Hand-over after the visit to the culvert-survey integrator

They fit survey equipment to one water authority's flooded culverts and want an amphibious snake robot: it crawls over wet concrete and silt, enters the water and swims on, without a cable. They would take five a year. Site lengths differ, so their own technicians must be able to swap a damaged section, or make the robot longer or shorter, with hand tools.

- **Access:** goes straight in through a 180 mm round opening. No longer than 1.8 m; 8.5 kg at most ready for the water, as one person launches it.
- **Manoeuvre:** turns back in a passage 0.7 m wide. Holds the front 0.45 m of its length clear of the ground for five seconds, to cross gaps. Gets rolled over and must carry on whichever way up it lies.
- **Speed:** 0.3 m/s, on concrete and in still water.
- **Water:** fresh, 5 to 35 °C, 1 m deep, IP68 to IEC 60529. If it dies under water it must float up.
- **Duty:** half an hour a run. Charges overnight from the 24 V supply in their van, without anyone opening the sealed space round the electronics.
- **Picture:** live colour video with its own light, level within 10° however the body rolls, on the surface and submerged.
- **Safety:** the motors go dead within two seconds of losing the operator's link. The stop command must also get through at full depth.

They would pay about €45,000, so we should aim to build one for €25,000.

We are a small machine shop with turning, milling, sheet metal, welding, printing and electronics assembly. The usual subcontractors do casting, moulding, gear cutting, heat treatment, coating and circuit boards, and catalogue parts arrive within days.

# The design

I start with the two manoeuvres, because they fix the joints. I allow 0.8 kg for each section of the chain.

**Turning back in 0.7 m, and lifting 0.45 m**

The simplest snake alternates single-axis joints, upright then level. With eight joints 170 mm apart, only four steer, 340 mm apart. At 45° each they lie on an octagon 340/tan 22.5° = 821 mm across, or 970 mm over the running gear. That fails. So every joint gets both axes, crossing in one point. Joints 170 mm apart at 45° then follow a circle of 222 mm radius, and the turn takes 2 × (222 + 74.5) = 593 mm.

Nine bodies on eight joints, with the head reaching 96 mm from its collar and the tail 126 mm, make 8 × 170 + 96 + 126 = 1,582 mm.

Lifting the head and two bodies takes the front 0.52 m of the length off the ground. The third joint then holds 0.8 × 9.81 × (0.085 + 0.255 + 0.425) = 6.0 N m. A fourth body would make it 10.7 N m, so I design for three.

Strain-wave gearmotors would do this neatly, but sixteen of them would eat much of the €25,000. I take standard metal-geared servos of 1.5 N m and 91 rpm, which are too weak to drive directly, and add two spur stages, 16:40 and 16:48, for 7.5 to 1. That gives 11.2 N m before losses. I rate it at 9 N m peak and, as an estimate, 3 N m continuous. Unloaded speed is 91 × 6/7.5 = 73°/s.

For crawling I assume a wave six sections long (1.02 m) and ±25° at the joints. At 0.3 m/s that is 0.29 Hz and 46°/s at most. At 3 N m I expect about 51°/s, so the margin is thin.

**Keeping water out of sixteen moving axes**

Sixteen rotary shaft seals in silt are sixteen leaks waiting to happen. A rubber bellows over each joint leaves no shaft passing through the hull. It brings two problems.

First, a universal joint turns unevenly when bent and a bellows does not. At 45° on the diagonal the difference is asin(0.5 × (1 − cos 45°)) = 8.4°. A rigid cross would wring the rubber by that much at every stroke. I split the cross into two halves that twist freely on a hollow steel sleeve in a PTFE-lined bush.

Second, the folds are soft. I estimate that they buckle at 13 kPa, and 1 m of water is 9.8 kPa. The hull is therefore filled to 10 kPa before a run, which also tests the seals.

The bellows is 1.3 mm chloroprene with six folds. At 45° the crests inside the bend just touch: they are 3.4 mm wide and 3.4 mm apart on their centres. Two turned cups meet at 48° in any direction, so the crests are never squeezed by more than about 0.4 mm. One straight mould serves all eight, and the joints flex them to their angles.

The gears set the hull's diameter. The 40-tooth wheel's corner lies 28.7 mm from the axis. Round it come the cup (29.2 to 30.2 mm), the fold roots (31.5 mm) and the crests (39.5 mm), so the hull is 80 mm across.

**What turns a wave into travel**

Powered tracks would need more motors and seals and would hardly push in water. Instead each body carries six lengthwise fins, 60° apart, each with a free wheel. They slide along and resist going sideways, in water and on the ground. Whichever way it rolls, a body comes to rest on two wheels. Over the wheels it is 149 mm across.

**One half module, made eighty times a year**

The halves of a joint are alike, turned end for end and by 90°, so one set of jigs serves eighty a year. Each has a milled 7075 fork that holds the pivot, layshaft and servo. Pivots only rock, so they run in PTFE-lined bushes. I estimate 650 N on the worst one, or 650/(6 × 4.8) = 23 MPa. Layshafts turn in flanged ball bearings.

The sector and pinions are 42CrMo4. At 9 N m the sector's teeth see 9/0.0192 = 469 N. The 40-tooth wheel sees 3/0.016 = 188 N, or about 200 MPa at its tooth roots, of the 500 at which hard-anodised 7075 yields.

Moulded hull shells would need tooling that eighty a year cannot repay. I turn them from 6061 tube, with a 0.8 mm wall behind the seals to save weight, and anodise them. Fins are folded 0.8 mm sheet, because 270 a year suit a laser and a press brake. Wheels are turned acetal.

Two shells meet on an acetal coupling tube with an O-ring at each end. The fins' M2 screws also lock the coupling, in blind holes outside the seals. The acetal has 0.2 and 0.15 mm of play a side, and swells by 0.16 and 0.08 mm when wet and 25 K warmer.

**Power, leads and radio**

Each joint's module has a 7.4 V, 1.5 Ah pack in one half and a control board in the other. Up to fifteen loose cores cross a joint through the 8 mm sleeve and fill 27 % of it, with slack bows on both sides. A PTFE tube keeps them off the turning layshaft.

The tail shell has a solid bulkhead with the charging socket, filling valve and relief valve. The tail cone behind it screws off, so the hull stays shut while each board charges its own pack.

In the head, the camera hangs on ball bearings and a brass weight levels it. Lamps shine through a clear nose, which also houses the antennas. The slip ring's four ways carry the camera's supply and its picture; with the supply alone, the picture couldn't get from the turning camera to its antenna. A transmitter on the head's board sends it at 2.4 GHz, which water stops. Commands go at 433 MHz, which should pass a metre of fresh water.

**Assembly and service**

The cross goes together first, then both forks with their gears and servos, then the leads. The bellows is drawn over, solid rings are slipped onto its folds, the shells are screwed on, and the rings are pressed back over the rubber cuffs. The modules are plugged together and pushed onto the coupling tubes, and then come the fins and the tail cone. To add a section, a technician takes off a coupling's six fins (twelve screws), pulls it apart and unplugs the bus lead. To swap one, he does this at both its ends. Then he refills the hull.

**Check against the brief**

- Opening: met, 149 of 180 mm. Length: met, 1.58 of 1.8 m.
- Mass: met without the float gear, 7.15 kg budgeted. I expect 0.85 × 7.9 = 6.7 kg, and 7.6 kg with diving ballast. That leaves 0.9 of the 8.5 kg for the float bag and towed float below.
- Turning back: the bend fits, at 593 mm; whether the wave can drive the robot round it is to be tested. The 45° is a cone; both axes cannot reach it at once.
- Lift: met, 0.52 m at 6.0 N m, or 6.7 N m in diving trim, against 9. The controller allows five seconds even at stall.
- Any way up: not met yet. The six fins always give two wheels to rest on, but steering must know which way is down. The model has no tilt sensor yet; the head's board needs one.
- 0.3 m/s: to be tested on both surfaces, as slip is unknown. At 51°/s the wave runs at 0.33 m/s, so a slip of over a tenth misses it and calls for faster gears or a flatter wave. Crawling on silt is to be tested too.
- 1 m and IP68: to be tested. The folds' margin depends on filling the hull. Cooling from 35 to 5 °C takes 111 × 30/308 = 11 kPa, all of the filling, so it must be topped up at the water's temperature. The hull is also one air space, so one torn bellows can flood it all.
- Floating up: to be tested in a tank with a dry hull, missed with a flooded one. It displaces 7.9 litres; diving trim aims at 0.96 of water's density, so 0.04 × 7.9 = 0.3 litres of water inside sink it. It needs a float bag with a gas cartridge, set off by water in the hull; size and place have to be worked out. Changing between surface and diving trim means fitting brass rings inside the couplings and brass discs in the tail cone.
- 5 to 35 °C: met for the coupling fits and for charging, which is allowed from 0 to 40 °C. The heat of a run, up to 15 W a section, has to be worked out for 35 °C, as the motors stop when a pack passes 60 °C.
- Half an hour: to be tested. At 120 W it takes 60 of the 89 Wh aboard.
- Overnight charging, hull shut: met, three to four hours at 0.5 A a pack.
- Level picture: to be tested. Slip-ring drag alone leaves up to 8 of the 10° allowed; if the bearings add over 0.14 mN m, the brass weight must grow.
- Live video: to be tested at the surface, where it needs the head held up with its antenna on top; missed under water. There the transmitter in the head must also feed an antenna on a small towed float, whose cable and way out of the hull have to be worked out. That may snag, so I would ask the buyer whether it suits their culverts. The model that follows has neither this float nor the float bag yet, and can't be released without them.
- Stop: the link times out after one second; that and the radio at depth are to be tested. There is no brake, so a raised head could drop when power goes. A relay on each control board therefore joins the servos' two supply leads at that moment, and the turning motors brake themselves through the diodes of their drivers, which take about 1.4 V. I estimate that the third joint then gives way at 73 × (1.4/7.4 + 6/11.2) = 53°/s; how fast the head really sinks is to be tested.
- Section swap and change of length: met with hand tools. The last section's charging lead would otherwise have to be detached from its socket, so it plugs into a header on the socket's back. The header is 7.4 mm across its corners and can't pass the M8 thread, so it is soldered on from inside once the socket is screwed in. The lead's slack lets the tail come about 0.1 m away, and fingers reach the plug. This plug has two ways and the other sections' bus plugs have six, so an ordinary section needs a short adapter to go last, which isn't in the model yet. One section more makes 1.75 m and about 8.4 kg in diving trim, so the float gear must be weighed before that is allowed.
- €25,000: not costed; parts and hours must be priced before release. Standard servos, one repeated half module and a single bellows mould serve it.

design.py (build123d, millimetres) builds the pieces and their assembly, and ends with product, the parts list, where each made piece names the folder of its shop programs. Its other words: bodies: what moves as one, the first standing still; joins: how the copies of a body hold; joints: a tree, each at 0 in the pose drawn; couples: gears, screws, belts and cables; cables: drawn only; order: each copy with the way it comes from, and how far; show: about six seconds of the product at work; slings: cloth or cord fast to two bodies; yearly: how many are made in a year; spec: the ratings, loads, sizes and flows of such a product; drives: what moves each axis; balances: it walks, flies, swims or balances. Part 1 of 3:

FILE: design.py
"""Amphibious snake robot: nine finned bodies on eight sealed universal joints."""
import functools
import math

from build123d import *


# ---- The chain, counted from the head. A joint bends by an angle toward a side: 0 left, 90 up, 180 right.
PITCH = 170
MID = PITCH / 2
BENDS = [(28, 120), (36, 180), (0, 0), (24, 0), (30, 0), (30, 0), (24, 0), (15, 160)]
HEADING = -35  # of the middle body
SWING, OVERRUN, TWIST = 45, 3, 15  # the bend in any direction, the way on to the hard stop, free twist

# ---- Hull. In a half module x runs from the joint's centre to the coupling, and z is the pivot.
HULL_R, HULL_WALL, HULL_START = 40, 1, 31.5
BORE_R = HULL_R - HULL_WALL
THIN_R = 39.2  # behind its seal every shell is bored out to a wall of 0.8
COLLAR = 3
NECK_R, NECK_START, NECK_BORE_R, NECK_LIP, NECK_GROOVE_R = 36.7, 26.8, 35, 0.8, 35.9  # the cuff's bead lies in the groove behind the lip
SEAT_X, FLANGE_T, FLANGE_R = 32, 2.5, 30
BOLT_R, BOLT_ANGLES, POST_ANGLES = 32.5, (25, 155, 205, 335), (90, 230, 310)
SCALLOP_R, SCALLOP_W, LOBE = 31.3, 7, 11.5  # the flange is milled away between its holes, by arcs that end so many degrees from each
TUBE_L, TUBE_MOUTH_R, TUBE_BORE_R, RIB_R, RIB = 17.5, 35.4, 37.2, 32, (5.8, 10.2)  # the ribs carry the fin screws
RIB_SCALLOP_D, RIB_SCALLOP_X = 12, 10.5  # leaves a boss of the rib under each screw hole
TUBE_PLAY, SEAL_PLAY = 0.2, 0.15  # a side: wet and 25 K warmer, the acetal grows by 0.16 at the mouth and 0.08 behind the seal
SEAL_R, SEAL_RAMP, SEAL_END = 38.5, (10, 12), (16.5, 18)  # narrower than the mouth, so that the O-ring passes the screw holes untouched
GROOVE_X, GROOVE_W, GROOVE_R = 13, 2.65, 36.95  # for an O-ring 73.5 x 2, squeezed 22 %
FIN_SCREW_X, FIN_HOLE_DEPTH = 8, 5.6  # two diameters of thread in the acetal

# ---- Bellows
FOLDS, FOLD_PITCH, CREST_R, ROOT_R = 6, 8.8, 39.5, 31.5
# Chloroprene of 70 Shore A. The folds buckle under 13 kPa; with the hull filled to 10 kPa that is 2.3 m of water. The crests just meet at full swing.
RUBBER, FOLD_ROUND, CUFF_X = 1.3, 1.05, 26.5
BEAD_W, BEAD_T, CUFF_END = 2.4, 2.8, 30.3  # the bead as moulded; the band squeezes it 25 %, and it fills 76 % of its groove
BAND_R, BAND_LEAD, BAND_GRIP = NECK_R + RUBBER, 1.2, 0.06
STEP_R, STEP_END, STEP_GRIP = 38.8, 32.7, 0.1  # the step of the shell that centres and holds the band
BEAD_R = BAND_R - BEAD_T + BEAD_W / 2

# ---- Fins and wheels. In a fin x runs along the body from its collar, and z outward from its axis.
FINS, FIN_L, FIN_TIP_L, FIN_TOP, FIN_SHOULDER = 6, 107, 56, 66.5, 46.5
SHEET, FIN_GAP, FIN_WINDOW = 0.8, 6, 32
FOOT_ANGLE, FOOT_OUT, FOOT_FLAT, FOOT_END = 15, 4.5, 22, 1.5
FIN_EYE = (44, 48)
AXLE_R, AXLE_D, AXLE_TENON, AXLE_HEAD, AXLE_FLARE, AXLE_BORE = 60.5, 3, 2.5, 4.5, 3.8, 1.5
WHEEL_R, WHEEL_T, WHEEL_HUB_R, WHEEL_HUB_T, TREAD_R = 14, 5, 3, 5.6, 2

# ---- Gears: 16 to 40, then 16 to 48, which makes 7.5 to 1. Tooth counts and sizes
MODULE, PINION_TEETH, GEAR_TEETH, SECTOR_TEETH, SHIFT = 0.8, 16, 40, 48, 0.3
BACKLASH, PINION_BACKLASH = 0.04, 0.12  # off each tooth; the servo's pinion has more, for the play of the servo in its seat
LAY_X = MODULE * (PINION_TEETH + SECTOR_TEETH) / 2
SERVO_Y = -10
SERVO_X = LAY_X + math.sqrt((MODULE * (PINION_TEETH + GEAR_TEETH) / 2) ** 2 - SERVO_Y ** 2)
SECTOR_Z, SECTOR_T, SECTOR_SPAN, SECTOR_HUB_R, SECTOR_HEX, HEX_ROUND = 12, 6, 56.25, 8, 10, 0.6
GEAR_Z, GEAR_T, GEAR_HEX, GEAR_HOLE_R, GEAR_HOLE_D = -23.5, 4, 5, 8.7, 7
POCKET_R, POCKET_W, POCKET_SPAN, POCKET_ROUND, SECTOR_WEB = 12, 7.5, 36, 0.5, 1.5  # an arc in each face of the sector
SECTOR_MOUTH, GEAR_MOUTH, PINION_MOUTH = 11.8, 6.2, 6.3  # countersinks that lead hexagons and spline in
PINION_T, SPLINE_PLAY, HEX_PLAY, HEX_GRIP = 4.4, 0.02, 0.035, 0.04
LAY_SHOULDER_R, LAY_HOLLOW_D, LAY_HOLLOW_L, LAY_PLAY = 3.6, 4, 30, 0.15
LAY_WAIST_R, LAY_WAIST, LAY_RAMP = 3, (-11, 7), 1.5  # between the two lands that carry the guard; 250 MPa at peak torque
GUARD_BORE, GUARD_D, GUARD_L = 7.5, 8.5, 25  # a loose tube on the layshaft, which stands still where the leads touch it
LAY_GROOVE_R, CLIP_GROOVE_W, CLIP_T = 2, 0.8, 0.7  # groove for an E-clip to DIN 6799, size 4

# ---- Fork frame and joint centre
LEAD_IN = 0.4
LOW_ARM, HIGH_ARM, ARM_T, ARM_R, ARM_FLARE, ARM_FILLET = -18, 20, 4, 7, 9.5, 7.5
WEB_X, WEB_BACK, BACK_R, WINDOW_W, WINDOW_ROUND, PILOT_PLAY = 27.5, 35.2, 29.6, 52, 10, 0.03
PRONG_END, PRONG_W, PRONG_TOP, PRONG_LIP, SERVO_PLAY = 56.5, 7, -11, 1.5, 0.05
CUP_RIM, CUP_WALL, CUP_BORE_R, CUP_KNEE, CUP_FLANGE, CUP_FLANGE_R = 27, 1, 29.2, 20, 2.7, 34.7
CUP_RIM_W, CUP_FOOT_R, CUP_EAR_W, CUP_EAR_ROUND = 1.5, 31.2, 7, 3.5  # the wall thickens to the rim: 400 MPa there at peak torque, of 500 at yield
CUP_SCREW_R, CUP_SCREW_SEAT, CUP_SCREW_SEAT_D = 32.3, 29.8, 4.2
PIVOT = dict(bore=6, outside=8, width=5, flange=12, lip=1)  # steel-backed PTFE bush: 23 MPa at peak torque on both axes, of 60 that it bears rocking
TWIST_BUSH = dict(bore=10, outside=12, width=12, flange=18, lip=1)  # the same kind: 49 MPa at its ends
LAY = dict(bore=6, ring=8.9, outside=15, width=5, flange=17, lip=1.2)  # F696
HUB_R, HUB_X, HUB_END, LUG_R, LUG_Z, BOSS_R, LOW_BOSS_R, END_PLAY = 8.5, 2.5, 13.5, 7.1, 9.3, 4.5, 5.5, 0.1
TENON_D, TENON_HEX, TENON_HEX_ROUND, TENON_CORNER, PULL_DEPTH = 4.5, 5, 0.3, 0.8, 4.5
SLEEVE_BORE, SLEEVE_MOUTH, SLEEVE_STEP, SLEEVE_HEAD_R, SLEEVE_END, SHIM_D, SHIM_T = 8, 10, 3, 7, 16.4, 16, 0.5
RING_GRIP, PIN_GRIP, PRESS = 0.008, 0.02, 0.03  # interference in a ball bearing's bore, on a bush, and on a pin or the sleeve
RING_PLAY, JOURNAL_PLAY = 0.02, 0.03  # round a bearing ring that slides in and is bonded, and in a plain bush
CIRCLIP_GROOVE_R, CIRCLIP_GROOVE_W, CIRCLIP_T = 4.8, 1.1, 1  # DIN 471, 10 x 1
CIRCLIP_SEAT = -HUB_END - END_PLAY - SHIM_T - CIRCLIP_T  # the groove's wall that the clip bears on
POT_R, POT_T, POT_EAR, POT_SCREW, POT_SHAFT, POT_FLAT, POT_NECK = 6.5, 3.5, 1.5, (6.7, 5.4), 4, 1.5, LOW_ARM + 0.2

# ---- Standard servo: case, lugs with holes at 48 x 10, 25-tooth spline of 5.9
SERVO_L, SERVO_W, SERVO_H, SERVO_NOSE, SERVO_LUG_L, SERVO_LUG_W, SERVO_LUG_T = 40, 20, 34, 5.5, 54, 18, 2.5
SERVO_HOLES, SERVO_BOSS, SPLINE = (10, 48), 2.5, (25, 2.95, 2.7)
PRONG_Y = SERVO_L / 2 + SERVO_PLAY

# ---- Battery and boards
POST_L, POST_AF, STUD_L, LONG_STUD_L = 25, 4.5, 4, 6
DECK_X = SEAT_X + FLANGE_T + POST_L
DECK_R, BOARD_T, NOTCH_R, NOTCH_W, TRAY_T = 36.5, 1.2, 20.5, 9, 2
XT30, JST_XH, JST_PH, JST_ZH, U_FL = 10, 7, 6, 4.5, 3.2  # heights of the sockets
SOCKETS = {"battery": (15, 21, XT30), "yaw servo": (23, 11, JST_XH), "pitch servo": (-23, 11, JST_XH), "yaw pot": (-23, -8.5, JST_ZH), "pitch pot": (-11.5, -23, JST_ZH),
           "rear bus": (-17, -15, JST_PH), "front bus": (20, -9, JST_PH)}
HEAD_SOCKETS = {"bus": (0, -17, JST_PH), "lamps": (25, 3, JST_ZH), "camera": (-25.6, -4, JST_ZH), "antenna": (16.5, 14.5, U_FL), "diving antenna": (-18, 13.5, U_FL)}
LAMP_PADS, ANTENNA_WAY, ANTENNA_WAY_D = (-21.8, 0), (22, -1.5), 3.4
CELL_R, PACK_L, PACK_PLAY, TRAY_LIP, STRAP_W, STRAP_T = 9.25, 52, 0.5, 1.8, 12, 0.8
PLUG_L, PLUG_W, PLUG_H, PLUG_Y, PLUG_PLAY, CATCH_T, BARB = 20, 5.2, 10.2, -25.6, 0.3, 1.2, 0.9  # a mated XT30 pair, and its catches on the tray
LANE, SIDE_LANE, GRIP_L = 1.65, 22.6, 5  # four bunches of cores lie a lane off the sleeve's axis, and pass the servo's ends through two clips
TIE_X, TIE_Y, TIE_W, TIE_T, TIE_HEAD = 11, 8.2, 1.8, 0.8, 3.2  # a tie round the fork's lower arm holds the potentiometer's lead above the spur gear
TIE_Z = LOW_ARM + ARM_T / 2

# ---- Head and tail; x runs from their collars
HEAD_TAPER, HEAD_L, NOSE_R, NOSE_BASE, NOSE_L, NOSE_TIP_R = 42, 78, 37.5, 5, 15, 25
BEZEL_R, BEZEL_H, PANE_R, PANE_T, PANE_SEAT_R, SIGHT_R = 23.5, 3, 21, 2, 21.2, 19.5
NOSE_SCREWS, NOSE_SCREW_R, NOSE_SCREW_SEAT, NOSE_SCREW_SEAT_D, NOSE_HOLE_DEPTH = 6, 33.5, 4, 4.4, 5.5
SPIGOT_R, SPIGOT_L, SPIGOT_LEAD, CAVITY_R, CAVITY_L, NOSE_GROOVE_R, NOSE_GROOVE_W = 29, 4.5, 0.45, 26.2, 8, 27.85, 2
LIP_X, LIP_T, LIP_R, HEAD_POST_R, LAMP_POST_R, LAMP_POST_L = 70.5, 2.5, 18, 24, 22, 8
LEAD_WAY_R, LEAD_WAY_D = 23.5, 7
LAMP_R, LAMP_HOLE_R, LAMP_T, HEAD_BOARD_R = 25.8, 18, 1, 31
ANTENNA_X, ANTENNA_R, ANTENNA_D = 10, 22.15, 1.2  # on the nose's inner cone, 10 ahead of the metal shell
ANTENNA_ARC, DIVING_ARC = (40, 120), (135, 335)  # the 2.4 GHz antenna lies on top, out of the water
CAMERA_R, CAMERA_L, LENS_R, LENS_L = 17, 22, 12, 3.5
CRADLE_X, CRADLE_T, CRADLE_R, SPINDLE_L, CAMERA_SCREW_R = 62, 3, 19, 13, 14.5
MOUNT_R, MOUNT_T, MOUNT_HUB_R, MOUNT_L = 28, 2.5, 10, 17
MOUNT_ARM_W, MOUNT_ROOT_R, MOUNT_ROUND = 8, 11, 6
LEVEL = dict(bore=8, ring=10.6, outside=16, width=5)  # 688
SLIP_R, SLIP_L, SLIP_STUB_R = 6.25, 14, 2.5
WEIGHT_R, WEIGHT_W, WEIGHT_T, WEIGHT_SPAN = 15.75, 9.5, 13, 35  # rights the camera with 3.7 mN m, seven times the slip ring's drag
TAIL_TAPER, TAIL_L, TAIL_END_R = 55, 126, 27
SHOULDER_T, CAP_SEAL_BORE_R, CAP_WALL, CAP_FLOOR_X = 1.5, 32.6, 1.2, 115.5
BULKHEAD, BULKHEAD_R, CAP_SEAL_R, CAP_SEAL_END, CAP_GROOVE_X, CAP_GROOVE_W, CAP_GROOVE_R = (64, 69), 29.5, 35, 60, 56.8, 2, 33.8  # O-ring 67 x 1.5, squeezed 20 %
CAP_THREAD, CAP_THREAD_SPAN, CAP_CORE_R, RELIEF_W, RELIEF_DEPTH, PORT_R, PORT_THREAD = (64, 1.5), (61, 70), 31.2, 2.5, 1.1, 18, (8, 1)

# ---- Trim
# The robot displaces 7.9 litres. It is drawn as it crawls and swims at the surface, at 0.85 of the density of water, with a ring in the middle coupling and one disc in the tail.
TRIMMED = (4,)  # the bodies that have a ring
TRIM_BORE_R, TRIM_PLAY, TRIM_SPAN = 28, 0.25, (-14, 1)
TRIM_RECESS_R, TRIM_RECESS = 32, 1  # over the board's capacitor and servo plugs
TRIM_NOTCH, TRIM_NOTCH_R, TRIM_NOTCH_L, TRIM_NOTCH_ROUND = (25, 75), 33, 11.8, 2.2  # round the board's XT30 plug, and wider than it by one step of the coupling's screw holes
TRIM_GROOVE_X, TRIM_GROOVE_W, TRIM_GROOVE_R, TRIM_O_RING = -13.1, 2, 34.2, (68, 1.5)  # squeezed 20 % in the coupling's mouth
TRIM_D, TRIM_T, TRIM_DISCS, TRIM_SCREW, TRIM_HOLE_DEPTH = 38, 2, 1, (4, 8), 8.2

# ---- Screws: head across, head high, key
CAP = {2: (3.8, 2, 1.5), 2.5: (4.5, 2.5, 2), 4: (7, 4, 3)}
PAN = {2: (4, 1.6), 2.5: (5, 2.1)}
CLEAR = {2: 2.4, 2.5: 2.9, 4: 4.5}
UP = (Align.CENTER, Align.CENTER, Align.MIN)
DOWN = (Align.CENTER, Align.CENTER, Align.MAX)


def polar(r, angle):
    return r * math.cos(math.radians(angle)), r * math.sin(math.radians(angle))


def half_section(points, plane=Plane.XY):
    """A closed outline to revolve: (x, r) about X, or (r, z) on Plane.XZ about Z."""
    with BuildSketch(plane) as outline:
        with BuildLine():
            Polyline(*points, close=True)
        make_face()
    return outline.sketch


def tip_radius(teeth, shift):
    return MODULE * (teeth / 2 + 1 + shift)


def toothed(teeth, shift, backlash=BACKLASH):
    """Outline of a 20 degree involute spur gear with a tooth on +x."""
    pitch, tip = MODULE * teeth / 2, tip_radius(teeth, shift)
    base, root = pitch * math.cos(math.radians(20)), tip - 2.25 * MODULE
    involute = lambda r: math.sqrt((r / base) ** 2 - 1) - math.acos(base / r)
    thick = MODULE * (math.pi / 2 + 2 * shift * math.tan(math.radians(20))) - backlash
    half = lambda r: math.degrees(thick / 2 / pitch + involute(pitch) - involute(max(r, base)))
    low, step = max(base, root), 360 / teeth
    with BuildSketch() as outline:
        with BuildLine():
            for k in range(teeth):
                for side in (-1, 1):
                    ThreePointArc(*[polar(r, k * step + side * half(r)) for r in (low, low + 0.4 * (tip - low), tip)])
                    if low > root:
                        Line(*[polar(r, k * step + side * half(r)) for r in (root, low)])
                CenterArc((0, 0), tip, k * step - half(tip), 2 * half(tip))
                CenterArc((0, 0), root, k * step + half(root), step - 2 * half(root))
        make_face()
    return outline.sketch


def countersink(d, z, way, at=(0, 0)):
    """The cone of a lead-in, d across at its mouth on the level z, which opens toward +z (1) or -z (-1)."""
    return Pos(*at, z) * Rot(90 + 90 * way, 0, 0) * Solid.make_cone(d / 2, 0, d / 2)


def spline_points(play=0):
    teeth, tip, root = SPLINE
    return [polar((root if k % 2 else tip) + play, 180 * k / teeth) for k in range(2 * teeth)]


def arc_slots(r, width, spans):
    """Slots along a circle about the origin, each from one angle to another."""
    with BuildSketch() as slots:
        for start, end in spans:
            SlotArc(Edge.make_circle(r, start_angle=start, end_angle=end), width)
    return slots.sketch


def bolt_places(r, angles):
    return [polar(r, a) for a in angles]


def radial_holes(x, r):
    """Places of the twelve fin screws round the hull, z pointing outward."""
    return [Pos(x, 0, 0) * Rot(FOOT_ANGLE + 30 * k, 0, 0) * Pos(0, 0, r) for k in range(2 * FINS)]


SERVO_SCREWS = [(SERVO_X + i * SERVO_HOLES[0] / 2, j * SERVO_HOLES[1] / 2) for i in (-1, 1) for j in (-1, 1)]
POT_SCREWS = [(POT_SCREW[0], j * POT_SCREW[1]) for j in (-1, 1)]
DECK_POSTS = bolt_places(BOLT_R, POST_ANGLES)
FLANGE_ANGLES, HEAD_POST_ANGLES = sorted(BOLT_ANGLES + POST_ANGLES), (90, 210, 330)
SCALLOPS = [(a + LOBE, b - LOBE) for a, b in zip(FLANGE_ANGLES, [*FLANGE_ANGLES[1:], FLANGE_ANGLES[0] + 360])]
RIB_SCALLOPS = bolt_places(TUBE_BORE_R - RIB_SCALLOP_D / 2 - 0.1, range(0, 360, 180 // FINS))
HEAD_POSTS, LAMP_POSTS = bolt_places(HEAD_POST_R, HEAD_POST_ANGLES), bolt_places(LAMP_POST_R, (30, 150, 270))
NOSE_PLACES = bolt_places(NOSE_SCREW_R, range(0, 360, 360 // NOSE_SCREWS))
GEAR_HOLES = bolt_places(GEAR_HOLE_R, range(30, 360, 60))
LEAD_WAYS = bolt_places(LEAD_WAY_R, (0, 180))
CAMERA_SCREWS = bolt_places(CAMERA_SCREW_R, (90, 235, 305))
CUP_SCREWS, PORTS = bolt_places(CUP_SCREW_R, (0, 180)), bolt_places(PORT_R, (90, 210, 330))


# ======== Hull
MOUTH = [(COLLAR / 2, BORE_R + 0.3), (COLLAR / 2 + 1.1, BORE_R), (SEAL_RAMP[0], BORE_R), (SEAL_RAMP[1], SEAL_R), (SEAL_END[0], SEAL_R), (SEAL_END[1], THIN_R)]  # of every shell, from its collar


def make_half_shell():
    end, back, lip = MID - COLLAR / 2, SEAT_X + FLANGE_T, NECK_START + NECK_LIP
    with BuildPart() as shell:
        revolve(half_section([
            (NECK_START, NECK_BORE_R + 0.3), (NECK_START, NECK_R - 0.3), (NECK_START + 0.3, NECK_R), (lip, NECK_R), (lip, NECK_GROOVE_R),
            (HULL_START, NECK_GROOVE_R), (HULL_START, STEP_R - 0.3), (HULL_START + 0.3, STEP_R), (STEP_END, STEP_R), (STEP_END, HULL_R - 0.3), (STEP_END + 0.3, HULL_R),
            (end, HULL_R), *[(MID - x, r) for x, r in MOUTH], (back, THIN_R), (back, FLANGE_R), (SEAT_X, FLANGE_R), (SEAT_X, NECK_BORE_R),
            (NECK_START + 0.5, NECK_BORE_R)]), Axis.X)
        with BuildSketch(Plane.YZ.offset(SEAT_X)):
            with Locations(*bolt_places(BOLT_R, BOLT_ANGLES)):
                Circle(CLEAR[2.5] / 2)
            with Locations(*DECK_POSTS):
                Circle(2.5 / 2)
            add(arc_slots(SCALLOP_R, SCALLOP_W, SCALLOPS))
        extrude(amount=FLANGE_T, mode=Mode.SUBTRACT)
        with Locations(*radial_holes(MID - FIN_SCREW_X, HULL_R)):
            Cylinder(CLEAR[2] / 2, 2 * HULL_WALL, align=DOWN, mode=Mode.SUBTRACT)
    return shell.part


def make_coupling_tube():
    r, seal = BORE_R - TUBE_PLAY, SEAL_R - SEAL_PLAY
    side = [(COLLAR / 2, HULL_R), (COLLAR / 2, r), (SEAL_RAMP[0] - 0.2, r), (SEAL_RAMP[1] - 0.2, seal), (GROOVE_X, seal), (GROOVE_X, GROOVE_R), (GROOVE_X + GROOVE_W, GROOVE_R),
            (GROOVE_X + GROOVE_W, seal), (TUBE_L - 1.2, seal), (TUBE_L, seal - 0.5), (TUBE_L, TUBE_MOUTH_R + LEAD_IN), (TUBE_L - 2 * LEAD_IN, TUBE_MOUTH_R), (RIB[1], TUBE_MOUTH_R),
            (RIB[1], RIB_R + LEAD_IN), (RIB[1] - LEAD_IN, RIB_R), (RIB[0], RIB_R), (RIB[0], TUBE_BORE_R)]
    with BuildPart() as tube:
        revolve(half_section(side + [(-x, y) for x, y in side[::-1]]), Axis.X)
        with BuildSketch(Plane.YZ):
            with Locations(*RIB_SCALLOPS):
                Circle(RIB_SCALLOP_D / 2)
        extrude(amount=RIB_SCALLOP_X, both=True, mode=Mode.SUBTRACT)
        with Locations(*radial_holes(FIN_SCREW_X, r), *radial_holes(-FIN_SCREW_X, r)):  # M2, blind, outside the seals
            Cylinder(1, FIN_HOLE_DEPTH, align=DOWN, mode=Mode.SUBTRACT)
    return tube.part


def make_trim_ring():
    """Pushed into a coupling from the board's side until its flange meets the bosses, and kept there by the friction of an O-ring. The leads pass through it"""
    (start, end), r, flange, groove = TRIM_SPAN, RIB_R - TRIM_PLAY, TUBE_MOUTH_R - TRIM_PLAY, TRIM_GROOVE_X + TRIM_GROOVE_W
    floor = start + TRIM_RECESS
    with BuildPart() as ring:
        revolve(half_section([
            (start, TRIM_RECESS_R), (start, flange), (TRIM_GROOVE_X, flange), (TRIM_GROOVE_X, TRIM_GROOVE_R), (groove, TRIM_GROOVE_R), (groove, flange), (-RIB[1], flange),
            (-RIB[1], r), (end - LEAD_IN, r), (end, r - LEAD_IN), (end, TRIM_BORE_R + LEAD_IN), (end - LEAD_IN, TRIM_BORE_R), (floor + LEAD_IN, TRIM_BORE_R),
            (floor, TRIM_BORE_R + LEAD_IN), (floor, TRIM_RECESS_R)]), Axis.X)
        with BuildSketch(Plane.YZ.offset(start)) as notch:
            Circle(TRIM_NOTCH_R)
            Polygon((0, 0), *bolt_places(HULL_R, TRIM_NOTCH), align=None, mode=Mode.INTERSECT)
            fillet([v for v in notch.vertices() if v.Y > 1], TRIM_NOTCH_ROUND)
        extrude(amount=TRIM_NOTCH_L, mode=Mode.SUBTRACT)
    return ring.part


def fold_place(x, bend):
    """Where the ring at x of a straight bellows lies once the joint is bent toward +y."""
    if not bend:
        return Pos(x, 0, 0)
    radius = CUFF_X / math.tan(math.radians(bend / 2))
    return Pos(-CUFF_X, radius, 0) * Rot(0, 0, bend * (x + CUFF_X) / (2 * CUFF_X)) * Pos(0, -radius, 0)


def bellows_skin(side, bend):
    """Faces of the outer (1) or inner (-1) skin, and its two rims. Crests and roots stay round rings; the flanks between them flex."""
    reach = FOLD_ROUND + RUBBER / 2
    rings = [(k * FOLD_PITCH / 2, CREST_R - reach, 1) if k % 2 else (k * FOLD_PITCH / 2, ROOT_R + reach, -1) for k in range(1 - FOLDS, FOLDS)]
    rings = [(-CUFF_X, NECK_R + reach, -1), *rings, (CUFF_X, NECK_R + reach, -1)]
    slopes = [math.atan2(b[1] - a[1], b[0] - a[0]) - a[2] * math.asin(2 * FOLD_ROUND / math.dist(a[:2], b[:2])) for a, b in zip(rings, rings[1:])]
    faces, edges = [], []
    for (x, r, way), before, after in zip(rings, [0, *slopes], [*slopes, 0]):
        q, place = way * FOLD_ROUND + side * RUBBER / 2, fold_place(x, bend)
        arc = [(-q * math.sin(a), r + q * math.cos(a)) for a in (before, (before + after) / 2, after)]
        faces.append(place * Face.revolve(Edge.make_three_point_arc(*arc), 360, Axis.X))
        edges += [place * Wire.make_circle(y, Plane.YZ.offset(u)) for u, y in arc[::2]]
    for a, b in zip(edges[1::2], edges[2::2]):
        faces += Shell.make_loft([a, b], ruled=True).faces()
    rims, end, bead = [], CUFF_END - CUFF_X, CUFF_END - CUFF_X - BEAD_W
    for e in (-1, 1):
        cuff = [Edge.make_line((0, BAND_R), (e * end, BAND_R))] if side > 0 else [
            Edge.make_line((0, NECK_R), (e * bead, NECK_R)), Edge.make_line((e * bead, NECK_R), (e * bead, BEAD_R)),
            Edge.make_three_point_arc((e * bead, BEAD_R), (e * (bead + end) / 2, BAND_R - BEAD_T), (e * end, BEAD_R))]
        faces += [fold_place(e * CUFF_X, bend) * Face.revolve(edge, 360, Axis.X) for edge in cuff]
        rims.append(fold_place(e * CUFF_X, bend) * Wire.make_circle(BAND_R if side > 0 else BEAD_R, Plane.YZ.offset(e * end)))
    return faces, rims


@functools.cache
def make_bellows(bend=0):
    (outside, outer_rims), (inside, inner_rims) = bellows_skin(1, bend), bellows_skin(-1, bend)
    with BuildPart() as bellows:
        add(Solid(Shell([*outside, *inside, *[Face(a, [b]) for a, b in zip(outer_rims, inner_rims)]])).fix())
    return bellows.part


def make_cuff_band():
    """A solid ring, pushed over the cuff and onto the shell's step, where it shuts the bead in its groove; prised off at the seam and slid onto the folds, it frees the cuff."""
    bore, skirt = BAND_R - BAND_GRIP / 2, STEP_R - STEP_GRIP / 2
    with BuildPart() as band:
        revolve(half_section([(NECK_START, bore + 0.5), (NECK_START + 0.5, bore), (HULL_START - BAND_LEAD, bore), (HULL_START, skirt), (STEP_END, skirt),
                              (STEP_END, HULL_R), (NECK_START + 0.5, HULL_R), (NECK_START, HULL_R - 0.5)]), Axis.X)
    return band.part


# ======== Fins
FIN_SIDE = FIN_GAP / 2 + SHEET
FIN_EDGE = FIN_TOP - 2 * SHEET  # where the bridges' bends begin
FOOT = Rot(-FOOT_ANGLE, 0, 0) * Pos(0, 0, HULL_R)  # the +y foot touches the hull here, on its line of screws
FOOT_BEND = (FIN_SIDE + SHEET, (HULL_R + 2 * SHEET - (FIN_SIDE + SHEET) * polar(1, FOOT_ANGLE)[1]) / polar(1, FOOT_ANGLE)[0])
FOOT_IN = FOOT_BEND[0] * polar(1, FOOT_ANGLE)[0] - FOOT_BEND[1] * polar(1, FOOT_ANGLE)[1]  # where its flat begins


def make_fin():
    on_foot = lambda y, z: tuple((FOOT * Pos(0, y, z)).position)[1:]
    with BuildPart() as fin:
        with BuildSketch(Plane.YZ):
            with BuildLine():
                Polyline((0, FIN_TOP - SHEET), (0, FIN_TOP), (FIN_SIDE - 2 * SHEET, FIN_TOP))
                RadiusArc((FIN_SIDE - 2 * SHEET, FIN_TOP), (FIN_SIDE, FIN_EDGE), 2 * SHEET)
                Line((FIN_SIDE, FIN_EDGE), (FIN_SIDE, FOOT_BEND[1]))
                RadiusArc((FIN_SIDE, FOOT_BEND[1]), on_foot(FOOT_IN, SHEET), -SHEET)
                Polyline(on_foot(FOOT_IN, SHEET), on_foot(FOOT_OUT, SHEET), on_foot(FOOT_OUT, 0), on_foot(FOOT_IN, 0))
                RadiusArc(on_foot(FOOT_IN, 0), (FIN_GAP / 2, FOOT_BEND[1]), 2 * SHEET)
                Line((FIN_GAP / 2, FOOT_BEND[1]), (FIN_GAP / 2, FIN_EDGE))
                RadiusArc((FIN_GAP / 2, FIN_EDGE), (FIN_GAP / 2 - SHEET, FIN_TOP - SHEET), -SHEET)
                Line((FIN_GAP / 2 - SHEET, FIN_TOP - SHEET), (0, FIN_TOP - SHEET))
            make_face()
        extrude(amount=FIN_L / 2, both=True)
        with BuildSketch(Plane.XZ):  # sloping ends, the wheel's window between the bridges, the small eyes
            Polygon((FIN_L / 2, FIN_SHOULDER), (FIN_L / 2, FIN_TOP), (FIN_TIP_L / 2, FIN_TOP), (FIN_TIP_L / 2, FIN_EDGE), align=None)
            with Locations(FIN_EYE):
                Circle(1)
            mirror(about=Plane.YZ)
            with Locations((0, FIN_TOP)):
                Rectangle(FIN_WINDOW, 2 * (FIN_TOP - FIN_EDGE))
        extrude(amount=FIN_SIDE, both=True, mode=Mode.SUBTRACT)
        with BuildSketch(Plane(FOOT)):  # the foot tapers to both ends
            Polygon((FOOT_FLAT / 2, FOOT_OUT), (FIN_L / 2, FOOT_IN + FOOT_END), (FIN_L / 2, FOOT_OUT), align=None)
            with Locations((FIN_SCREW_X, 0)):
                Circle(CLEAR[2] / 2)
            mirror(about=Plane.YZ)
        extrude(amount=SHEET, mode=Mode.SUBTRACT)
        mirror(about=Plane.XZ)
        for way, d in ((1, AXLE_D), (-1, AXLE_TENON)):
            with BuildSketch(Plane.XZ):
                with Locations((0, AXLE_R)):
                    Circle(d / 2)
            extrude(amount=-way * FIN_SIDE, mode=Mode.SUBTRACT)
    return fin.part


def make_wheel():
    with BuildPart() as wheel:
        Cylinder(WHEEL_R, WHEEL_T)
        fillet(wheel.edges().filter_by(GeomType.CIRCLE), TREAD_R)
        Cylinder(WHEEL_HUB_R, WHEEL_HUB_T)
        Hole(AXLE_D / 2)
    return wheel.part


def make_wheel_axle(flared=True):
    """A shouldered tubular rivet: its hollow end is rolled over the far plate."""
    r, tenon, bore, rim = AXLE_D / 2 - 0.05, AXLE_TENON / 2 - 0.05, AXLE_BORE / 2, 0.4
    stock = rim * (AXLE_FLARE ** 2 - AXLE_BORE ** 2) / (4 * tenon ** 2 - AXLE_BORE ** 2)
    end = [(AXLE_FLARE / 2, -FIN_SIDE), (AXLE_FLARE / 2, -FIN_SIDE - rim), (bore, -FIN_SIDE - rim)] if flared else [(tenon, -FIN_SIDE - stock), (bore, -FIN_SIDE - stock)]
    with BuildPart() as axle:
        revolve(half_section([(bore, FIN_SIDE + 0.8), (AXLE_HEAD / 2 - 0.4, FIN_SIDE + 0.8), (AXLE_HEAD / 2, FIN_SIDE + 0.4), (AXLE_HEAD / 2, FIN_SIDE),
                              (r, FIN_SIDE), (r, -FIN_GAP / 2), (tenon, -FIN_GAP / 2), (tenon, -FIN_SIDE), *end], Plane.XZ), Axis.Z)
    return axle.part


# ======== Joint
HIGH_RACE, LOW_RACE = HIGH_ARM - PIVOT["lip"], LOW_ARM + ARM_T + PIVOT["lip"]  # thrust faces of the pivot bushes


def make_fork_frame():
    top, r, floor, lip = HIGH_ARM + ARM_T, NECK_BORE_R - PILOT_PLAY, LOW_ARM + ARM_T, PRONG_TOP + PRONG_LIP
    lean = math.degrees(math.atan2(ARM_FLARE, WEB_X) - math.asin(ARM_R / math.hypot(WEB_X, ARM_FLARE)))
    x, y = polar(ARM_R, 90 + lean)
    slot, bush, ring = SERVO_LUG_W / 2 + SERVO_PLAY, PIVOT["outside"] - PIN_GRIP, LAY["outside"] + RING_PLAY
    with BuildPart() as frame:
        with BuildSketch(Plane.XY.offset(LOW_ARM)) as plan:
            Polygon((x, -y), (WEB_X, -ARM_FLARE), (WEB_X, -HULL_R), (WEB_BACK, -HULL_R), (WEB_BACK, HULL_R), (WEB_X, HULL_R), (WEB_X, ARM_FLARE), (x, y), align=None)
            fillet([v for v in plan.vertices() if abs(abs(v.Y) - ARM_FLARE) < 0.01], ARM_FILLET)
            Circle(ARM_R)
        extrude(amount=top - LOW_ARM)
        with BuildSketch(Plane.YZ.offset(WEB_BACK)):  # the servo's case lies between two prongs, and its lugs between their lips: that sets the first mesh
            with Locations(*[(j * (PRONG_Y + PRONG_W / 2), (LOW_ARM + lip) / 2) for j in (-1, 1)]):
                Rectangle(PRONG_W, lip - LOW_ARM)
        extrude(amount=PRONG_END - WEB_BACK)
        with BuildSketch(Plane.XZ.shift_origin((SERVO_X, 0, 0))):
            Polygon((-slot, PRONG_TOP), (slot, PRONG_TOP), (slot, lip - LEAD_IN), (slot + LEAD_IN, lip), (-slot, lip), align=None)
        extrude(amount=HULL_R, both=True, mode=Mode.SUBTRACT)
        revolve(half_section([(-ARM_R - 1, 0), (-ARM_R - 1, r), (SEAT_X - LEAD_IN, r), (SEAT_X, r - LEAD_IN), (SEAT_X, BACK_R), (PRONG_END, BACK_R), (PRONG_END, 0)]),
                Axis.X, mode=Mode.INTERSECT)  # pilot and seat for the shell
        with BuildSketch(Plane.YZ.offset(WEB_X)):  # between the arms
            with Locations((0, (floor + HIGH_ARM) / 2)):
                Rectangle(2 * HULL_R, HIGH_ARM - floor)
        extrude(amount=-WEB_X - ARM_R, mode=Mode.SUBTRACT)
        with BuildSketch(Plane.YZ.offset(WEB_X)):  # window for layshaft and leads
            with Locations((0, (floor + HIGH_ARM) / 2)):
                RectangleRounded(WINDOW_W, HIGH_ARM - floor, WINDOW_ROUND)
        extrude(amount=PRONG_END, mode=Mode.SUBTRACT)
        with BuildSketch(Plane.YZ.offset(WEB_X)):  # M2.5 for the shell; the stop cup's screws lie sunk behind the shell's seat
            with Locations(*bolt_places(BOLT_R, BOLT_ANGLES)):
                Circle(2.5 / 2)
            with Locations(*CUP_SCREWS):
                Circle(CLEAR[2] / 2)
        extrude(amount=SEAT_X - WEB_X, mode=Mode.SUBTRACT)
        with Locations(*[Plane.YZ.offset(CUP_SCREW_SEAT).location * Pos(*p) for p in CUP_SCREWS]):
            Cylinder(CUP_SCREW_SEAT_D / 2, SEAT_X - CUP_SCREW_SEAT, align=UP, mode=Mode.SUBTRACT)
        with BuildSketch(Plane.XY.offset(LOW_ARM)):  # seats of bushes and bearings, in line through both arms
            Circle(bush / 2)
            with Locations((LAY_X, 0)):
                Circle(ring / 2)
        extrude(amount=top - LOW_ARM, mode=Mode.SUBTRACT)
        add([countersink(bush + 2 * LEAD_IN, HIGH_ARM, -1), countersink(bush + 2 * LEAD_IN, floor, 1),
             countersink(ring + 2 * LEAD_IN, top, 1, (LAY_X, 0)), countersink(ring + 2 * LEAD_IN, LOW_ARM, -1, (LAY_X, 0))], mode=Mode.SUBTRACT)
        with BuildSketch(Plane.XY.offset(LOW_ARM)):  # M2.5 for the servo, M2 for the potentiometer
            with Locations(*SERVO_SCREWS):
                Circle(2.5 / 2)
            with Locations(*POT_SCREWS):
                Circle(2 / 2)
        extrude(amount=PRONG_TOP - LOW_ARM, mode=Mode.SUBTRACT)
    return frame.part


def cup_rim(r):
    """The rim lies on a cone about the joint's centre, so that the two cups of a joint meet at the same bend in every direction."""
    return r * math.tan(math.radians((SWING + OVERRUN) / 2)), r


def make_stop_cup():
    """The joint's hard stop, and a smooth guard between the gears and the rubber."""
    flange, outside = WEB_X - CUP_FLANGE, CUP_BORE_R + CUP_WALL
    with BuildPart() as cup:
        revolve(half_section([cup_rim(CUP_RIM), cup_rim(CUP_RIM + CUP_RIM_W), (CUP_KNEE, outside), (flange, outside), (flange, CUP_FLANGE_R - LEAD_IN), (flange + LEAD_IN, CUP_FLANGE_R),
                              (WEB_X, CUP_FLANGE_R), (WEB_X, CUP_BORE_R + LEAD_IN), (WEB_X - LEAD_IN, CUP_BORE_R), (CUP_KNEE, CUP_BORE_R)]), Axis.X)
        with BuildSketch(Plane.YZ) as foot:  # the flange is milled down to a narrow foot and two ears
            Circle(CUP_FOOT_R)
            Rectangle(2 * HULL_R, CUP_EAR_W)
            fillet([v for v in foot.vertices() if abs(v.X) < CUP_FOOT_R and abs(v.Y) > 1], CUP_EAR_ROUND)
        extrude(amount=WEB_X, mode=Mode.INTERSECT)
        with BuildSketch(Plane.YZ.offset(flange)):  # M2
            with Locations(*CUP_SCREWS):
                Circle(2 / 2)
        extrude(amount=CUP_FLANGE, mode=Mode.SUBTRACT)
    return cup.part


PIN_SEAT, POT_PIN_SEAT = HIGH_RACE - END_PLAY, LOW_RACE + END_PLAY  # ends of the centre half's bosses


def tenon_hexagon(across, corner):
    with BuildSketch() as tenon:
        RegularPolygon(across / 2, 6, major_radius=False, rotation=30)
        fillet(tenon.vertices(), corner)
    return tenon.sketch


def make_centre_half():
    bore = TWIST_BUSH["outside"] - PIN_GRIP
    with BuildPart() as half:
        with BuildSketch(Plane.YZ.offset(HUB_X)) as hub:
            Rectangle(2 * LUG_R, 2 * SECTOR_Z)
            Circle(HUB_R)
            fillet([v for v in hub.vertices() if abs(math.hypot(v.X, v.Y) - HUB_R) < 0.01 and abs(v.Y) > 1], 3.5)
            Circle(bore / 2, mode=Mode.SUBTRACT)
        extrude(amount=HUB_END - HUB_X)
        chamfer([edge for edge in half.edges().filter_by(GeomType.CIRCLE) if abs(edge.radius - bore / 2) < 0.001], LEAD_IN)
        with BuildSketch(Plane.XY.offset(LUG_Z), Plane.XY.offset(-SECTOR_Z)):  # the lugs reach over the other half, and stop its twist
            Circle(LUG_R)
            Rectangle(LUG_R, 2 * LUG_R, align=(Align.MIN, Align.CENTER))
        extrude(amount=SECTOR_Z - LUG_Z)
        with BuildSketch(Plane.XY.offset(SECTOR_Z)) as spigot:
            RegularPolygon((SECTOR_HEX + HEX_GRIP) / 2, 6, major_radius=False)
            fillet(spigot.vertices(), HEX_ROUND + 0.4)
        extrude(amount=SECTOR_T)
        with Locations((0, 0, SECTOR_Z)):
            Cylinder(BOSS_R, PIN_SEAT - SECTOR_Z, align=UP)
        with Locations((0, 0, -SECTOR_Z)):
            Cylinder(LOW_BOSS_R, -POT_PIN_SEAT - SECTOR_Z, align=DOWN)
        chamfer([half.edges().sort_by(Axis.Z)[end] for end in (0, -1)], 0.3)
        Cylinder(TENON_D / 2, PIN_SEAT, align=UP, mode=Mode.SUBTRACT)
        extrude(tenon_hexagon(TENON_HEX, TENON_HEX_ROUND), POT_PIN_SEAT, mode=Mode.SUBTRACT)
        add([countersink(TENON_D + 0.6, PIN_SEAT, 1), countersink(TENON_HEX + 0.6, POT_PIN_SEAT, -1)], mode=Mode.SUBTRACT)
    return half.part


SLEEVE_SHOULDER = TWIST_BUSH["lip"] - HUB_X + END_PLAY + SHIM_T


def make_twist_sleeve():
    bore, r, seat = SLEEVE_BORE / 2, (TWIST_BUSH["bore"] - JOURNAL_PLAY) / 2, (TWIST_BUSH["outside"] - PIN_GRIP + PRESS) / 2
    groove, mouth = CIRCLIP_SEAT + CIRCLIP_GROOVE_W, SLEEVE_MOUTH / 2
    with BuildPart() as sleeve:
        revolve(half_section([
            (HUB_END + 1, mouth + 0.5), (HUB_END + 1, SLEEVE_HEAD_R), (HUB_END, SLEEVE_HEAD_R), (HUB_END, seat), (HUB_X, seat), (HUB_X - 0.6, seat - 0.2),
            (SLEEVE_SHOULDER, seat - 0.2), (SLEEVE_SHOULDER, r), (groove, r), (groove, CIRCLIP_GROOVE_R), (CIRCLIP_SEAT, CIRCLIP_GROOVE_R), (CIRCLIP_SEAT, r),
            (0.3 - SLEEVE_END, r), (-SLEEVE_END, r - 0.3), (-SLEEVE_END, bore + 0.4), (0.4 - SLEEVE_END, bore), (SLEEVE_STEP - 0.3 * (SLEEVE_MOUTH - SLEEVE_BORE), bore),
            (SLEEVE_STEP, mouth), (HUB_END + 0.5, mouth)]), Axis.X)
    return sleeve.part


def make_bush(size):
    with BuildPart() as bush:
        Cylinder(size["outside"] / 2, size["width"], align=UP)
        chamfer(bush.edges().sort_by(Axis.Z)[-1], 0.3)
        Cylinder(size["flange"] / 2, size["lip"], align=UP)
        Hole(size["bore"] / 2)
    return bush.part


def make_ring(bore, d, length):
    """A shim, a trim disc, or a length of tube."""
    with BuildPart() as ring:
        Cylinder(d / 2, length, align=UP)
        Hole(bore / 2)
    return ring.part


def make_circlip():
    with BuildPart() as clip:
        with BuildSketch(Plane.YZ.offset(CIRCLIP_SEAT)):
            with Locations((0, -0.4)):
                Circle(CIRCLIP_GROOVE_R + 1.5)
            with Locations((-1.9, 6.2), (1.9, 6.2)):
                Circle(1.6)
                Circle(0.75, mode=Mode.SUBTRACT)
            Circle(CIRCLIP_GROOVE_R, mode=Mode.SUBTRACT)
            Rectangle(1, 9, align=(Align.CENTER, Align.MIN), mode=Mode.SUBTRACT)
        extrude(amount=CIRCLIP_T)
    return clip.part


def sector_outline():
    tip, waist = tip_radius(SECTOR_TEETH, -SHIFT), polar(SECTOR_HUB_R, SECTOR_SPAN + 15)
    with BuildSketch() as blank:
        with BuildLine():
            ThreePointArc(polar(tip, -SECTOR_SPAN), (tip, 0), polar(tip, SECTOR_SPAN))
            Line(polar(tip, SECTOR_SPAN), waist)
            ThreePointArc(waist, (-SECTOR_HUB_R, 0), (waist[0], -waist[1]))
            Line((waist[0], -waist[1]), polar(tip, -SECTOR_SPAN))
        make_face()
        fillet([v for v in blank.vertices() if abs(v.X - waist[0]) < 0.01], 3.5)
    return blank.sketch


def make_sector_gear(hobbed=True):
    with BuildPart() as sector:
        extrude(sector_outline(), SECTOR_T)
        if hobbed:
            extrude(toothed(SECTOR_TEETH, -SHIFT), SECTOR_T, mode=Mode.INTERSECT)
        with BuildSketch() as holes:
            RegularPolygon(SECTOR_HEX / 2, 6, major_radius=False)
            fillet(holes.vertices(), HEX_ROUND)
        extrude(amount=SECTOR_T, mode=Mode.SUBTRACT)
        with BuildSketch(Plane.XY, Plane.XY.offset((SECTOR_T + SECTOR_WEB) / 2)):
            add(arc_slots(POCKET_R, POCKET_W, [(-POCKET_SPAN, POCKET_SPAN)]))
        extrude(amount=(SECTOR_T - SECTOR_WEB) / 2, mode=Mode.SUBTRACT)
        webs = [face for face in sector.faces().filter_by(Plane.XY) if 0.1 < face.center().Z < SECTOR_T - 0.1]
        fillet([edge for web in webs for edge in web.edges()], POCKET_ROUND)
        add([countersink(SECTOR_MOUTH, SECTOR_T, 1), countersink(SECTOR_MOUTH, 0, -1)], mode=Mode.SUBTRACT)
    return sector.part


LAY_HIGH, LAY_LOW = HIGH_ARM + ARM_T + LAY["lip"] - LAY["width"] + LAY_PLAY, LOW_ARM - LAY["lip"] + LAY["width"]  # shoulders of the layshaft; the upper flange stands off its arm
LAY_PINION, LAY_CLIP = (SECTOR_Z - 0.5, SECTOR_Z + SECTOR_T + 0.5), GEAR_Z - 0.05
LAY_END = LAY_CLIP - 2


def make_layshaft(cut=True):
    r, tip, top = (LAY["bore"] + RING_GRIP) / 2, tip_radius(PINION_TEETH, SHIFT), LAY_HIGH + LAY["width"]
    with BuildPart() as shaft:
        revolve(half_section([
            (0, top), (r - 0.3, top), (r, top - 0.3), (r, LAY_HIGH), (LAY_SHOULDER_R, LAY_HIGH), (LAY_SHOULDER_R, LAY_PINION[1]), (tip, LAY_PINION[1]),
            (tip, LAY_PINION[0]), (LAY_SHOULDER_R, LAY_PINION[0]), (LAY_SHOULDER_R, LAY_WAIST[1] + LAY_RAMP), (LAY_WAIST_R, LAY_WAIST[1]), (LAY_WAIST_R, LAY_WAIST[0]),
            (LAY_SHOULDER_R, LAY_WAIST[0] - LAY_RAMP), (LAY_SHOULDER_R, LAY_LOW), (r, LAY_LOW),
            (r, LAY_CLIP), (LAY_GROOVE_R, LAY_CLIP), (LAY_GROOVE_R, LAY_CLIP - CLIP_GROOVE_W), (GEAR_HEX / 2 - 0.1, LAY_CLIP - CLIP_GROOVE_W),
            (GEAR_HEX / 2 - 0.1, LAY_END + 0.3), (GEAR_HEX / 2 - 0.4, LAY_END), (0, LAY_END)], Plane.XZ), Axis.Z)
        fillet([e for e in shaft.edges().filter_by(GeomType.CIRCLE) if abs(e.radius - LAY_SHOULDER_R) < 0.01 and round(e.center().Z, 2) in LAY_PINION], 0.6)
        with Locations((0, 0, top)):  # drilled for lightness
            Cylinder(LAY_HOLLOW_D / 2, LAY_HOLLOW_L, align=DOWN, mode=Mode.SUBTRACT)
        if cut:
            with BuildSketch(Plane.XY.offset(LAY_PINION[0])):
                Circle(tip + 1)
                add(toothed(PINION_TEETH, SHIFT), mode=Mode.SUBTRACT)
            extrude(amount=LAY_PINION[1] - LAY_PINION[0], mode=Mode.SUBTRACT)
            with BuildSketch(Plane.XY.offset(LAY_CLIP)):
                Circle(r + 1)
                RegularPolygon(GEAR_HEX / 2 - HEX_PLAY, 6, major_radius=False, mode=Mode.SUBTRACT)
            extrude(amount=GEAR_Z + GEAR_T - LAY_CLIP, mode=Mode.SUBTRACT)
    return shaft.part


def make_spur_gear():
    with BuildPart() as gear:
        extrude(toothed(GEAR_TEETH, -SHIFT), GEAR_T)
        with BuildSketch():
            RegularPolygon(GEAR_HEX / 2, 6, major_radius=False)
            with Locations(*GEAR_HOLES):
                Circle(GEAR_HOLE_D / 2)
        extrude(amount=GEAR_T, mode=Mode.SUBTRACT)
        add(countersink(GEAR_MOUTH, GEAR_T, 1), mode=Mode.SUBTRACT)
    return gear.part


def make_servo_pinion():
    with BuildPart() as pinion:
        extrude(toothed(PINION_TEETH, SHIFT, PINION_BACKLASH), PINION_T)
        with BuildSketch():
            Polygon(*spline_points(SPLINE_PLAY), align=None)
        extrude(amount=PINION_T, mode=Mode.SUBTRACT)
        add(countersink(PINION_MOUTH, PINION_T, 1), mode=Mode.SUBTRACT)
    return pinion.part


JOURNAL_R, PIN_END, POT_PIN_END = (PIVOT["bore"] - JOURNAL_PLAY) / 2, HIGH_ARM + ARM_T - 0.2, LOW_ARM - POT_T - 0.3


def make_pivot_pin():
    """Pressed home to its shoulder; an M3 screw in its end draws it out again."""
    r, tip = (TENON_D + PRESS) / 2, LUG_Z + 0.2
    with BuildPart() as pin:
        revolve(half_section([(0, tip), (r - 0.3, tip), (r, tip + 0.5), (r, PIN_SEAT), (JOURNAL_R, PIN_SEAT), (JOURNAL_R, PIN_END - 0.3), (JOURNAL_R - 0.3, PIN_END),
                              (0, PIN_END)], Plane.XZ), Axis.Z)
        with Locations((0, 0, PIN_END)):
            Cylinder(3 / 2, PULL_DEPTH, align=DOWN, mode=Mode.SUBTRACT)
    return pin.part

def make_pot_pin(milled=True):
    """Its hexagon clocks the flat that turns the potentiometer; an M2 screw in its end draws it out again."""
    top, stub = -LUG_Z - 0.1, POT_SHAFT / 2
    with BuildPart() as pin:
        revolve(half_section([(0, top), (TENON_HEX / 2 - 0.2, top), (JOURNAL_R, top - 0.7), (JOURNAL_R, POT_NECK), (stub, POT_NECK), (stub, POT_PIN_END + 0.3),
                              (stub - 0.3, POT_PIN_END), (0, POT_PIN_END)], Plane.XZ), Axis.Z)
        with Locations((0, 0, POT_PIN_END)):
            Cylinder(2 / 2, PULL_DEPTH, align=UP, mode=Mode.SUBTRACT)
        if milled:
            with BuildSketch(Plane.XY.offset(POT_PIN_SEAT)):
                Circle(JOURNAL_R + 1)
                add(tenon_hexagon(TENON_HEX + PRESS, TENON_CORNER), mode=Mode.SUBTRACT)
            extrude(amount=top - POT_PIN_SEAT, mode=Mode.SUBTRACT)
            with Locations((POT_FLAT, 0, POT_NECK)):
                Box(stub, 2 * stub, POT_NECK - POT_PIN_END, align=(Align.MIN, Align.CENTER, Align.MAX), mode=Mode.SUBTRACT)
    return pin.part


# ======== Bought parts of the joint
def make_servo_case():
    nose = PRONG_TOP - SERVO_NOSE
    with BuildPart() as case:
        with BuildSketch(Plane.XY.offset(nose)):
            with Locations((SERVO_X, 0)):
                RectangleRounded(SERVO_W, SERVO_L, 1.5)
        extrude(amount=SERVO_H)
        with BuildSketch(Plane.XY.offset(PRONG_TOP)):
            with Locations((SERVO_X, 0)):
                RectangleRounded(SERVO_LUG_W, SERVO_LUG_L, 1.5)
            with Locations(*SERVO_SCREWS):
                Circle(CLEAR[2.5] / 2, mode=Mode.SUBTRACT)
        extrude(amount=SERVO_LUG_T)
        with Locations((SERVO_X, SERVO_Y, nose)):
            Cylinder(6.5, SERVO_BOSS - 0.2, align=DOWN)
            Cylinder(3.05, 16, mode=Mode.SUBTRACT)
    return case.part


def make_servo_output():
    """Stands on the pinion's outer face, as the pinion does."""
    with BuildPart() as output:
        with BuildSketch(Plane.XY.offset(0.2)):
            Polygon(*spline_points(), align=None)
        extrude(amount=PINION_T - 0.2)
        with Locations((0, 0, PINION_T)):
            Cylinder(3, 10, align=UP)
        Cylinder(3 / 2, 7.5, align=UP, mode=Mode.SUBTRACT)
    return output.part


def make_pot_case():
    with BuildPart() as case:
        with BuildSketch(Plane.XY.offset(LOW_ARM)):
            for ear in POT_SCREWS:
                SlotCenterPoint((ear[0] / 2, ear[1] / 2), ear, 4.4)
            with Locations(*POT_SCREWS):
                Circle(CLEAR[2] / 2, mode=Mode.SUBTRACT)
        extrude(amount=-POT_EAR)
        with Locations((0, 0, LOW_ARM)):
            Cylinder(POT_R, POT_T, align=DOWN)
            Cylinder(3.05, POT_T, align=DOWN, mode=Mode.SUBTRACT)
    return case.part


def make_pot_rotor():
    with BuildPart() as rotor:
        with BuildSketch(Plane.XY.offset(LOW_ARM)):
            Circle(3)
            Circle(POT_SHAFT / 2 - 0.03, mode=Mode.SUBTRACT)
            with Locations((POT_FLAT + 0.25, 0)):
                Rectangle(0.5, 3)
        extrude(amount=-POT_T)
    return rotor.part


def make_inner_ring(size):
    with BuildPart() as ring:
        Cylinder(size["ring"] / 2, size["width"], align=UP)
        Hole(size["bore"] / 2)
    return ring.part


def make_outer_ring(size):
    with BuildPart() as ring:
        Cylinder(size["outside"] / 2, size["width"], align=UP)
        if "flange" in size:
            Cylinder(size["flange"] / 2, size["lip"], align=UP)
        Hole(size["ring"] / 2 + 0.05)
    return ring.part


def make_e_clip():
    with BuildPart() as clip:
        with BuildSketch():
            Circle(4.5)
            Circle(LAY_GROOVE_R, mode=Mode.SUBTRACT)
            Rectangle(5, 3.4, align=(Align.MIN, Align.CENTER), mode=Mode.SUBTRACT)
        extrude(amount=CLIP_T)
    return clip.part


def make_cap_screw(d, length):
    across, high, key = CAP[d]
    with BuildPart() as screw:
        Cylinder(across / 2, high, align=UP)
        Cylinder(d / 2, length, align=DOWN)
        with BuildSketch(Plane.XY.offset(high)):
            RegularPolygon(key / 2, 6, major_radius=False)
        extrude(amount=-0.55 * high, mode=Mode.SUBTRACT)
    return screw.part


def make_pan_screw(d, length):
    across, high = PAN[d]
    with BuildPart() as screw:
        Cylinder(across / 2, high, align=UP)
        fillet(screw.edges().sort_by(Axis.Z)[-1], 0.55 * high)
        Cylinder(d / 2, length, align=DOWN)
        with BuildSketch(Plane.XY.offset(high)):
            Rectangle(d, d / 4)
            Rectangle(d / 4, d)
        extrude(amount=-0.55 * high, mode=Mode.SUBTRACT)
    return screw.part


def make_pinion_screw():
    with BuildPart() as screw:
        revolve(half_section([(0, -6), (1.5, -6), (1.5, 0), (3.45, 0), (3.45, 0.6), (2.6, 0.7), (1.6, 1.65), (0, 1.65)], Plane.XZ), Axis.Z)
        with BuildSketch(Plane.XY.offset(1.65)):
            RegularPolygon(1, 6, major_radius=False)
        extrude(amount=-1.1, mode=Mode.SUBTRACT)
    return screw.part


def make_o_ring(bore, cord):
    with BuildPart() as ring:
        Torus((bore + cord) / 2, cord / 2)
    return ring.part


def make_standoff(length, stud=STUD_L):
    with BuildPart() as post:
        with BuildSketch():
            RegularPolygon(POST_AF / 2, 6, major_radius=False)
        extrude(amount=length)
        Cylinder(2.5 / 2, stud, align=DOWN)
        with Locations((0, 0, length)):
            Cylinder(2.5 / 2, 6, align=DOWN, mode=Mode.SUBTRACT)
    return post.part


def make_cable_clip():
    """Sticks on the servo's end, with y outward; its jaw grips two bunches of cores side by side."""
    lane = SIDE_LANE - SERVO_L / 2
    with BuildPart() as clip:
        with BuildSketch(Plane.YZ):
            Rectangle(lane + LANE + 0.8, 4 * LANE + 2, align=(Align.MIN, Align.CENTER))
            with Locations((lane, 0)):
                Rectangle(2 * LANE, 4 * LANE, mode=Mode.SUBTRACT)
                Rectangle(2 * LANE, 0.6, align=(Align.MIN, Align.CENTER), mode=Mode.SUBTRACT)
        extrude(amount=GRIP_L / 2, both=True)
    return clip.part


def make_cable_tie():
    """Drawn tight round the arm; the lead lies in its bight, and its head on the other flank."""
    with BuildPart() as tie:
        with BuildSketch(Plane.YZ.offset(TIE_X)):
            for grow, mode in ((TIE_T, Mode.ADD), (0, Mode.SUBTRACT)):
                with Locations((TIE_Y, TIE_Z)):
                    Rectangle(2 * TIE_Y + grow, ARM_T + 2 * grow, align=(Align.MAX, Align.CENTER), mode=mode)
                    Circle(ARM_T / 2 + grow, mode=mode)
        extrude(amount=TIE_W)
        with Locations((TIE_X + TIE_W / 2, -TIE_Y - TIE_T / 2, LOW_ARM - TIE_T)):
            Box(TIE_HEAD, TIE_HEAD, TIE_HEAD, align=(Align.CENTER, Align.MAX, Align.MIN))
    return tie.part


# ======== Battery and boards. They lie across the hull, with z along it.
def deck_outline(r, posts, notches, notch_r=NOTCH_R, hole=2.7):
    """A disc on three posts, with notches that let the leads by."""
    with BuildSketch() as deck:
        Circle(r)
        for angle in notches:
            SlotCenterPoint(polar(notch_r + NOTCH_W / 2 + r / 2, angle), polar(notch_r + NOTCH_W / 2, angle), NOTCH_W, mode=Mode.SUBTRACT)
        with Locations(*posts):
            Circle(hole / 2, mode=Mode.SUBTRACT)
    return deck.sketch


def make_control_board():
    with BuildPart() as board:
        extrude(deck_outline(DECK_R, DECK_POSTS, (0, 180, 270)), BOARD_T)
    return board.part


def make_battery_tray():
    with BuildPart() as tray:
        extrude(deck_outline(DECK_R, DECK_POSTS, (0, 180), hole=3), TRAY_T)
        with BuildSketch(Plane.XY.offset(TRAY_T)):  # two lips on each side of the pack
            with GridLocations(PACK_L + 2 * PACK_PLAY + TRAY_LIP, 2 * CELL_R + 1, 2, 2):
                Rectangle(TRAY_LIP, 8)
            with GridLocations(2 * CELL_R + 8, 4 * CELL_R + 2 * PACK_PLAY + TRAY_LIP, 2, 2):
                Rectangle(10, TRAY_LIP)
        extrude(amount=CELL_R + 1)
        side, top = PLUG_W / 2 + PLUG_PLAY, PLUG_H + PLUG_PLAY
        with BuildSketch(Plane.YZ.shift_origin((0, PLUG_Y, TRAY_T))):  # two catches and two end stops for the plug
            Polygon((side, 0), (side + CATCH_T, 0), (side + CATCH_T, top + 2.2), (side, top + 2.2), (side - BARB, top + 0.5), (side - BARB, top), (side, top), align=None)
            mirror(about=Plane.YZ)
        extrude(amount=PLUG_L / 4, both=True)
        with Locations(*[(e * (PLUG_L / 2 + PLUG_PLAY + CATCH_T / 2), PLUG_Y, TRAY_T) for e in (-1, 1)]):
            Box(CATCH_T, PLUG_W, 1.4, align=UP)
        with BuildSketch():  # slots for the strap, and windows to save weight
            with GridLocations(1, 4 * CELL_R + 2, 1, 2):
                Rectangle(STRAP_W + 1, 2)
            with GridLocations(26, 1, 2, 1):
                RectangleRounded(9, 28, 3)
        extrude(amount=TRAY_T, mode=Mode.SUBTRACT)
    return tray.part


def make_battery():
    with BuildPart() as pack:
        with BuildSketch(Plane.YZ):
            with Locations((0, TRAY_T + CELL_R)):
                SlotOverall(4 * CELL_R, 2 * CELL_R)
        extrude(amount=PACK_L / 2, both=True)
    return pack.part


def make_battery_plug():
    with BuildPart() as plug:
        with Locations((0, PLUG_Y, TRAY_T)):
            Box(PLUG_L, PLUG_W, PLUG_H, align=UP)
        chamfer(plug.edges().filter_by(Axis.X).group_by(Axis.Z)[0], 1.4)  # its key
    return plug.part


def make_battery_strap():
    with BuildPart() as strap:
        with BuildSketch(Plane.YZ):
            for grow, mode in ((STRAP_T, Mode.ADD), (0, Mode.SUBTRACT)):
                with BuildSketch(mode=mode) as loop:
                    with Locations((0, -grow)):
                        Rectangle(4 * CELL_R + 2 * grow, TRAY_T + 2 * CELL_R + 2 * grow, align=(Align.CENTER, Align.MIN))
                    fillet(loop.vertices().group_by(Axis.Y)[-1], CELL_R + grow)
        extrude(amount=STRAP_W / 2, both=True)
    return strap.part
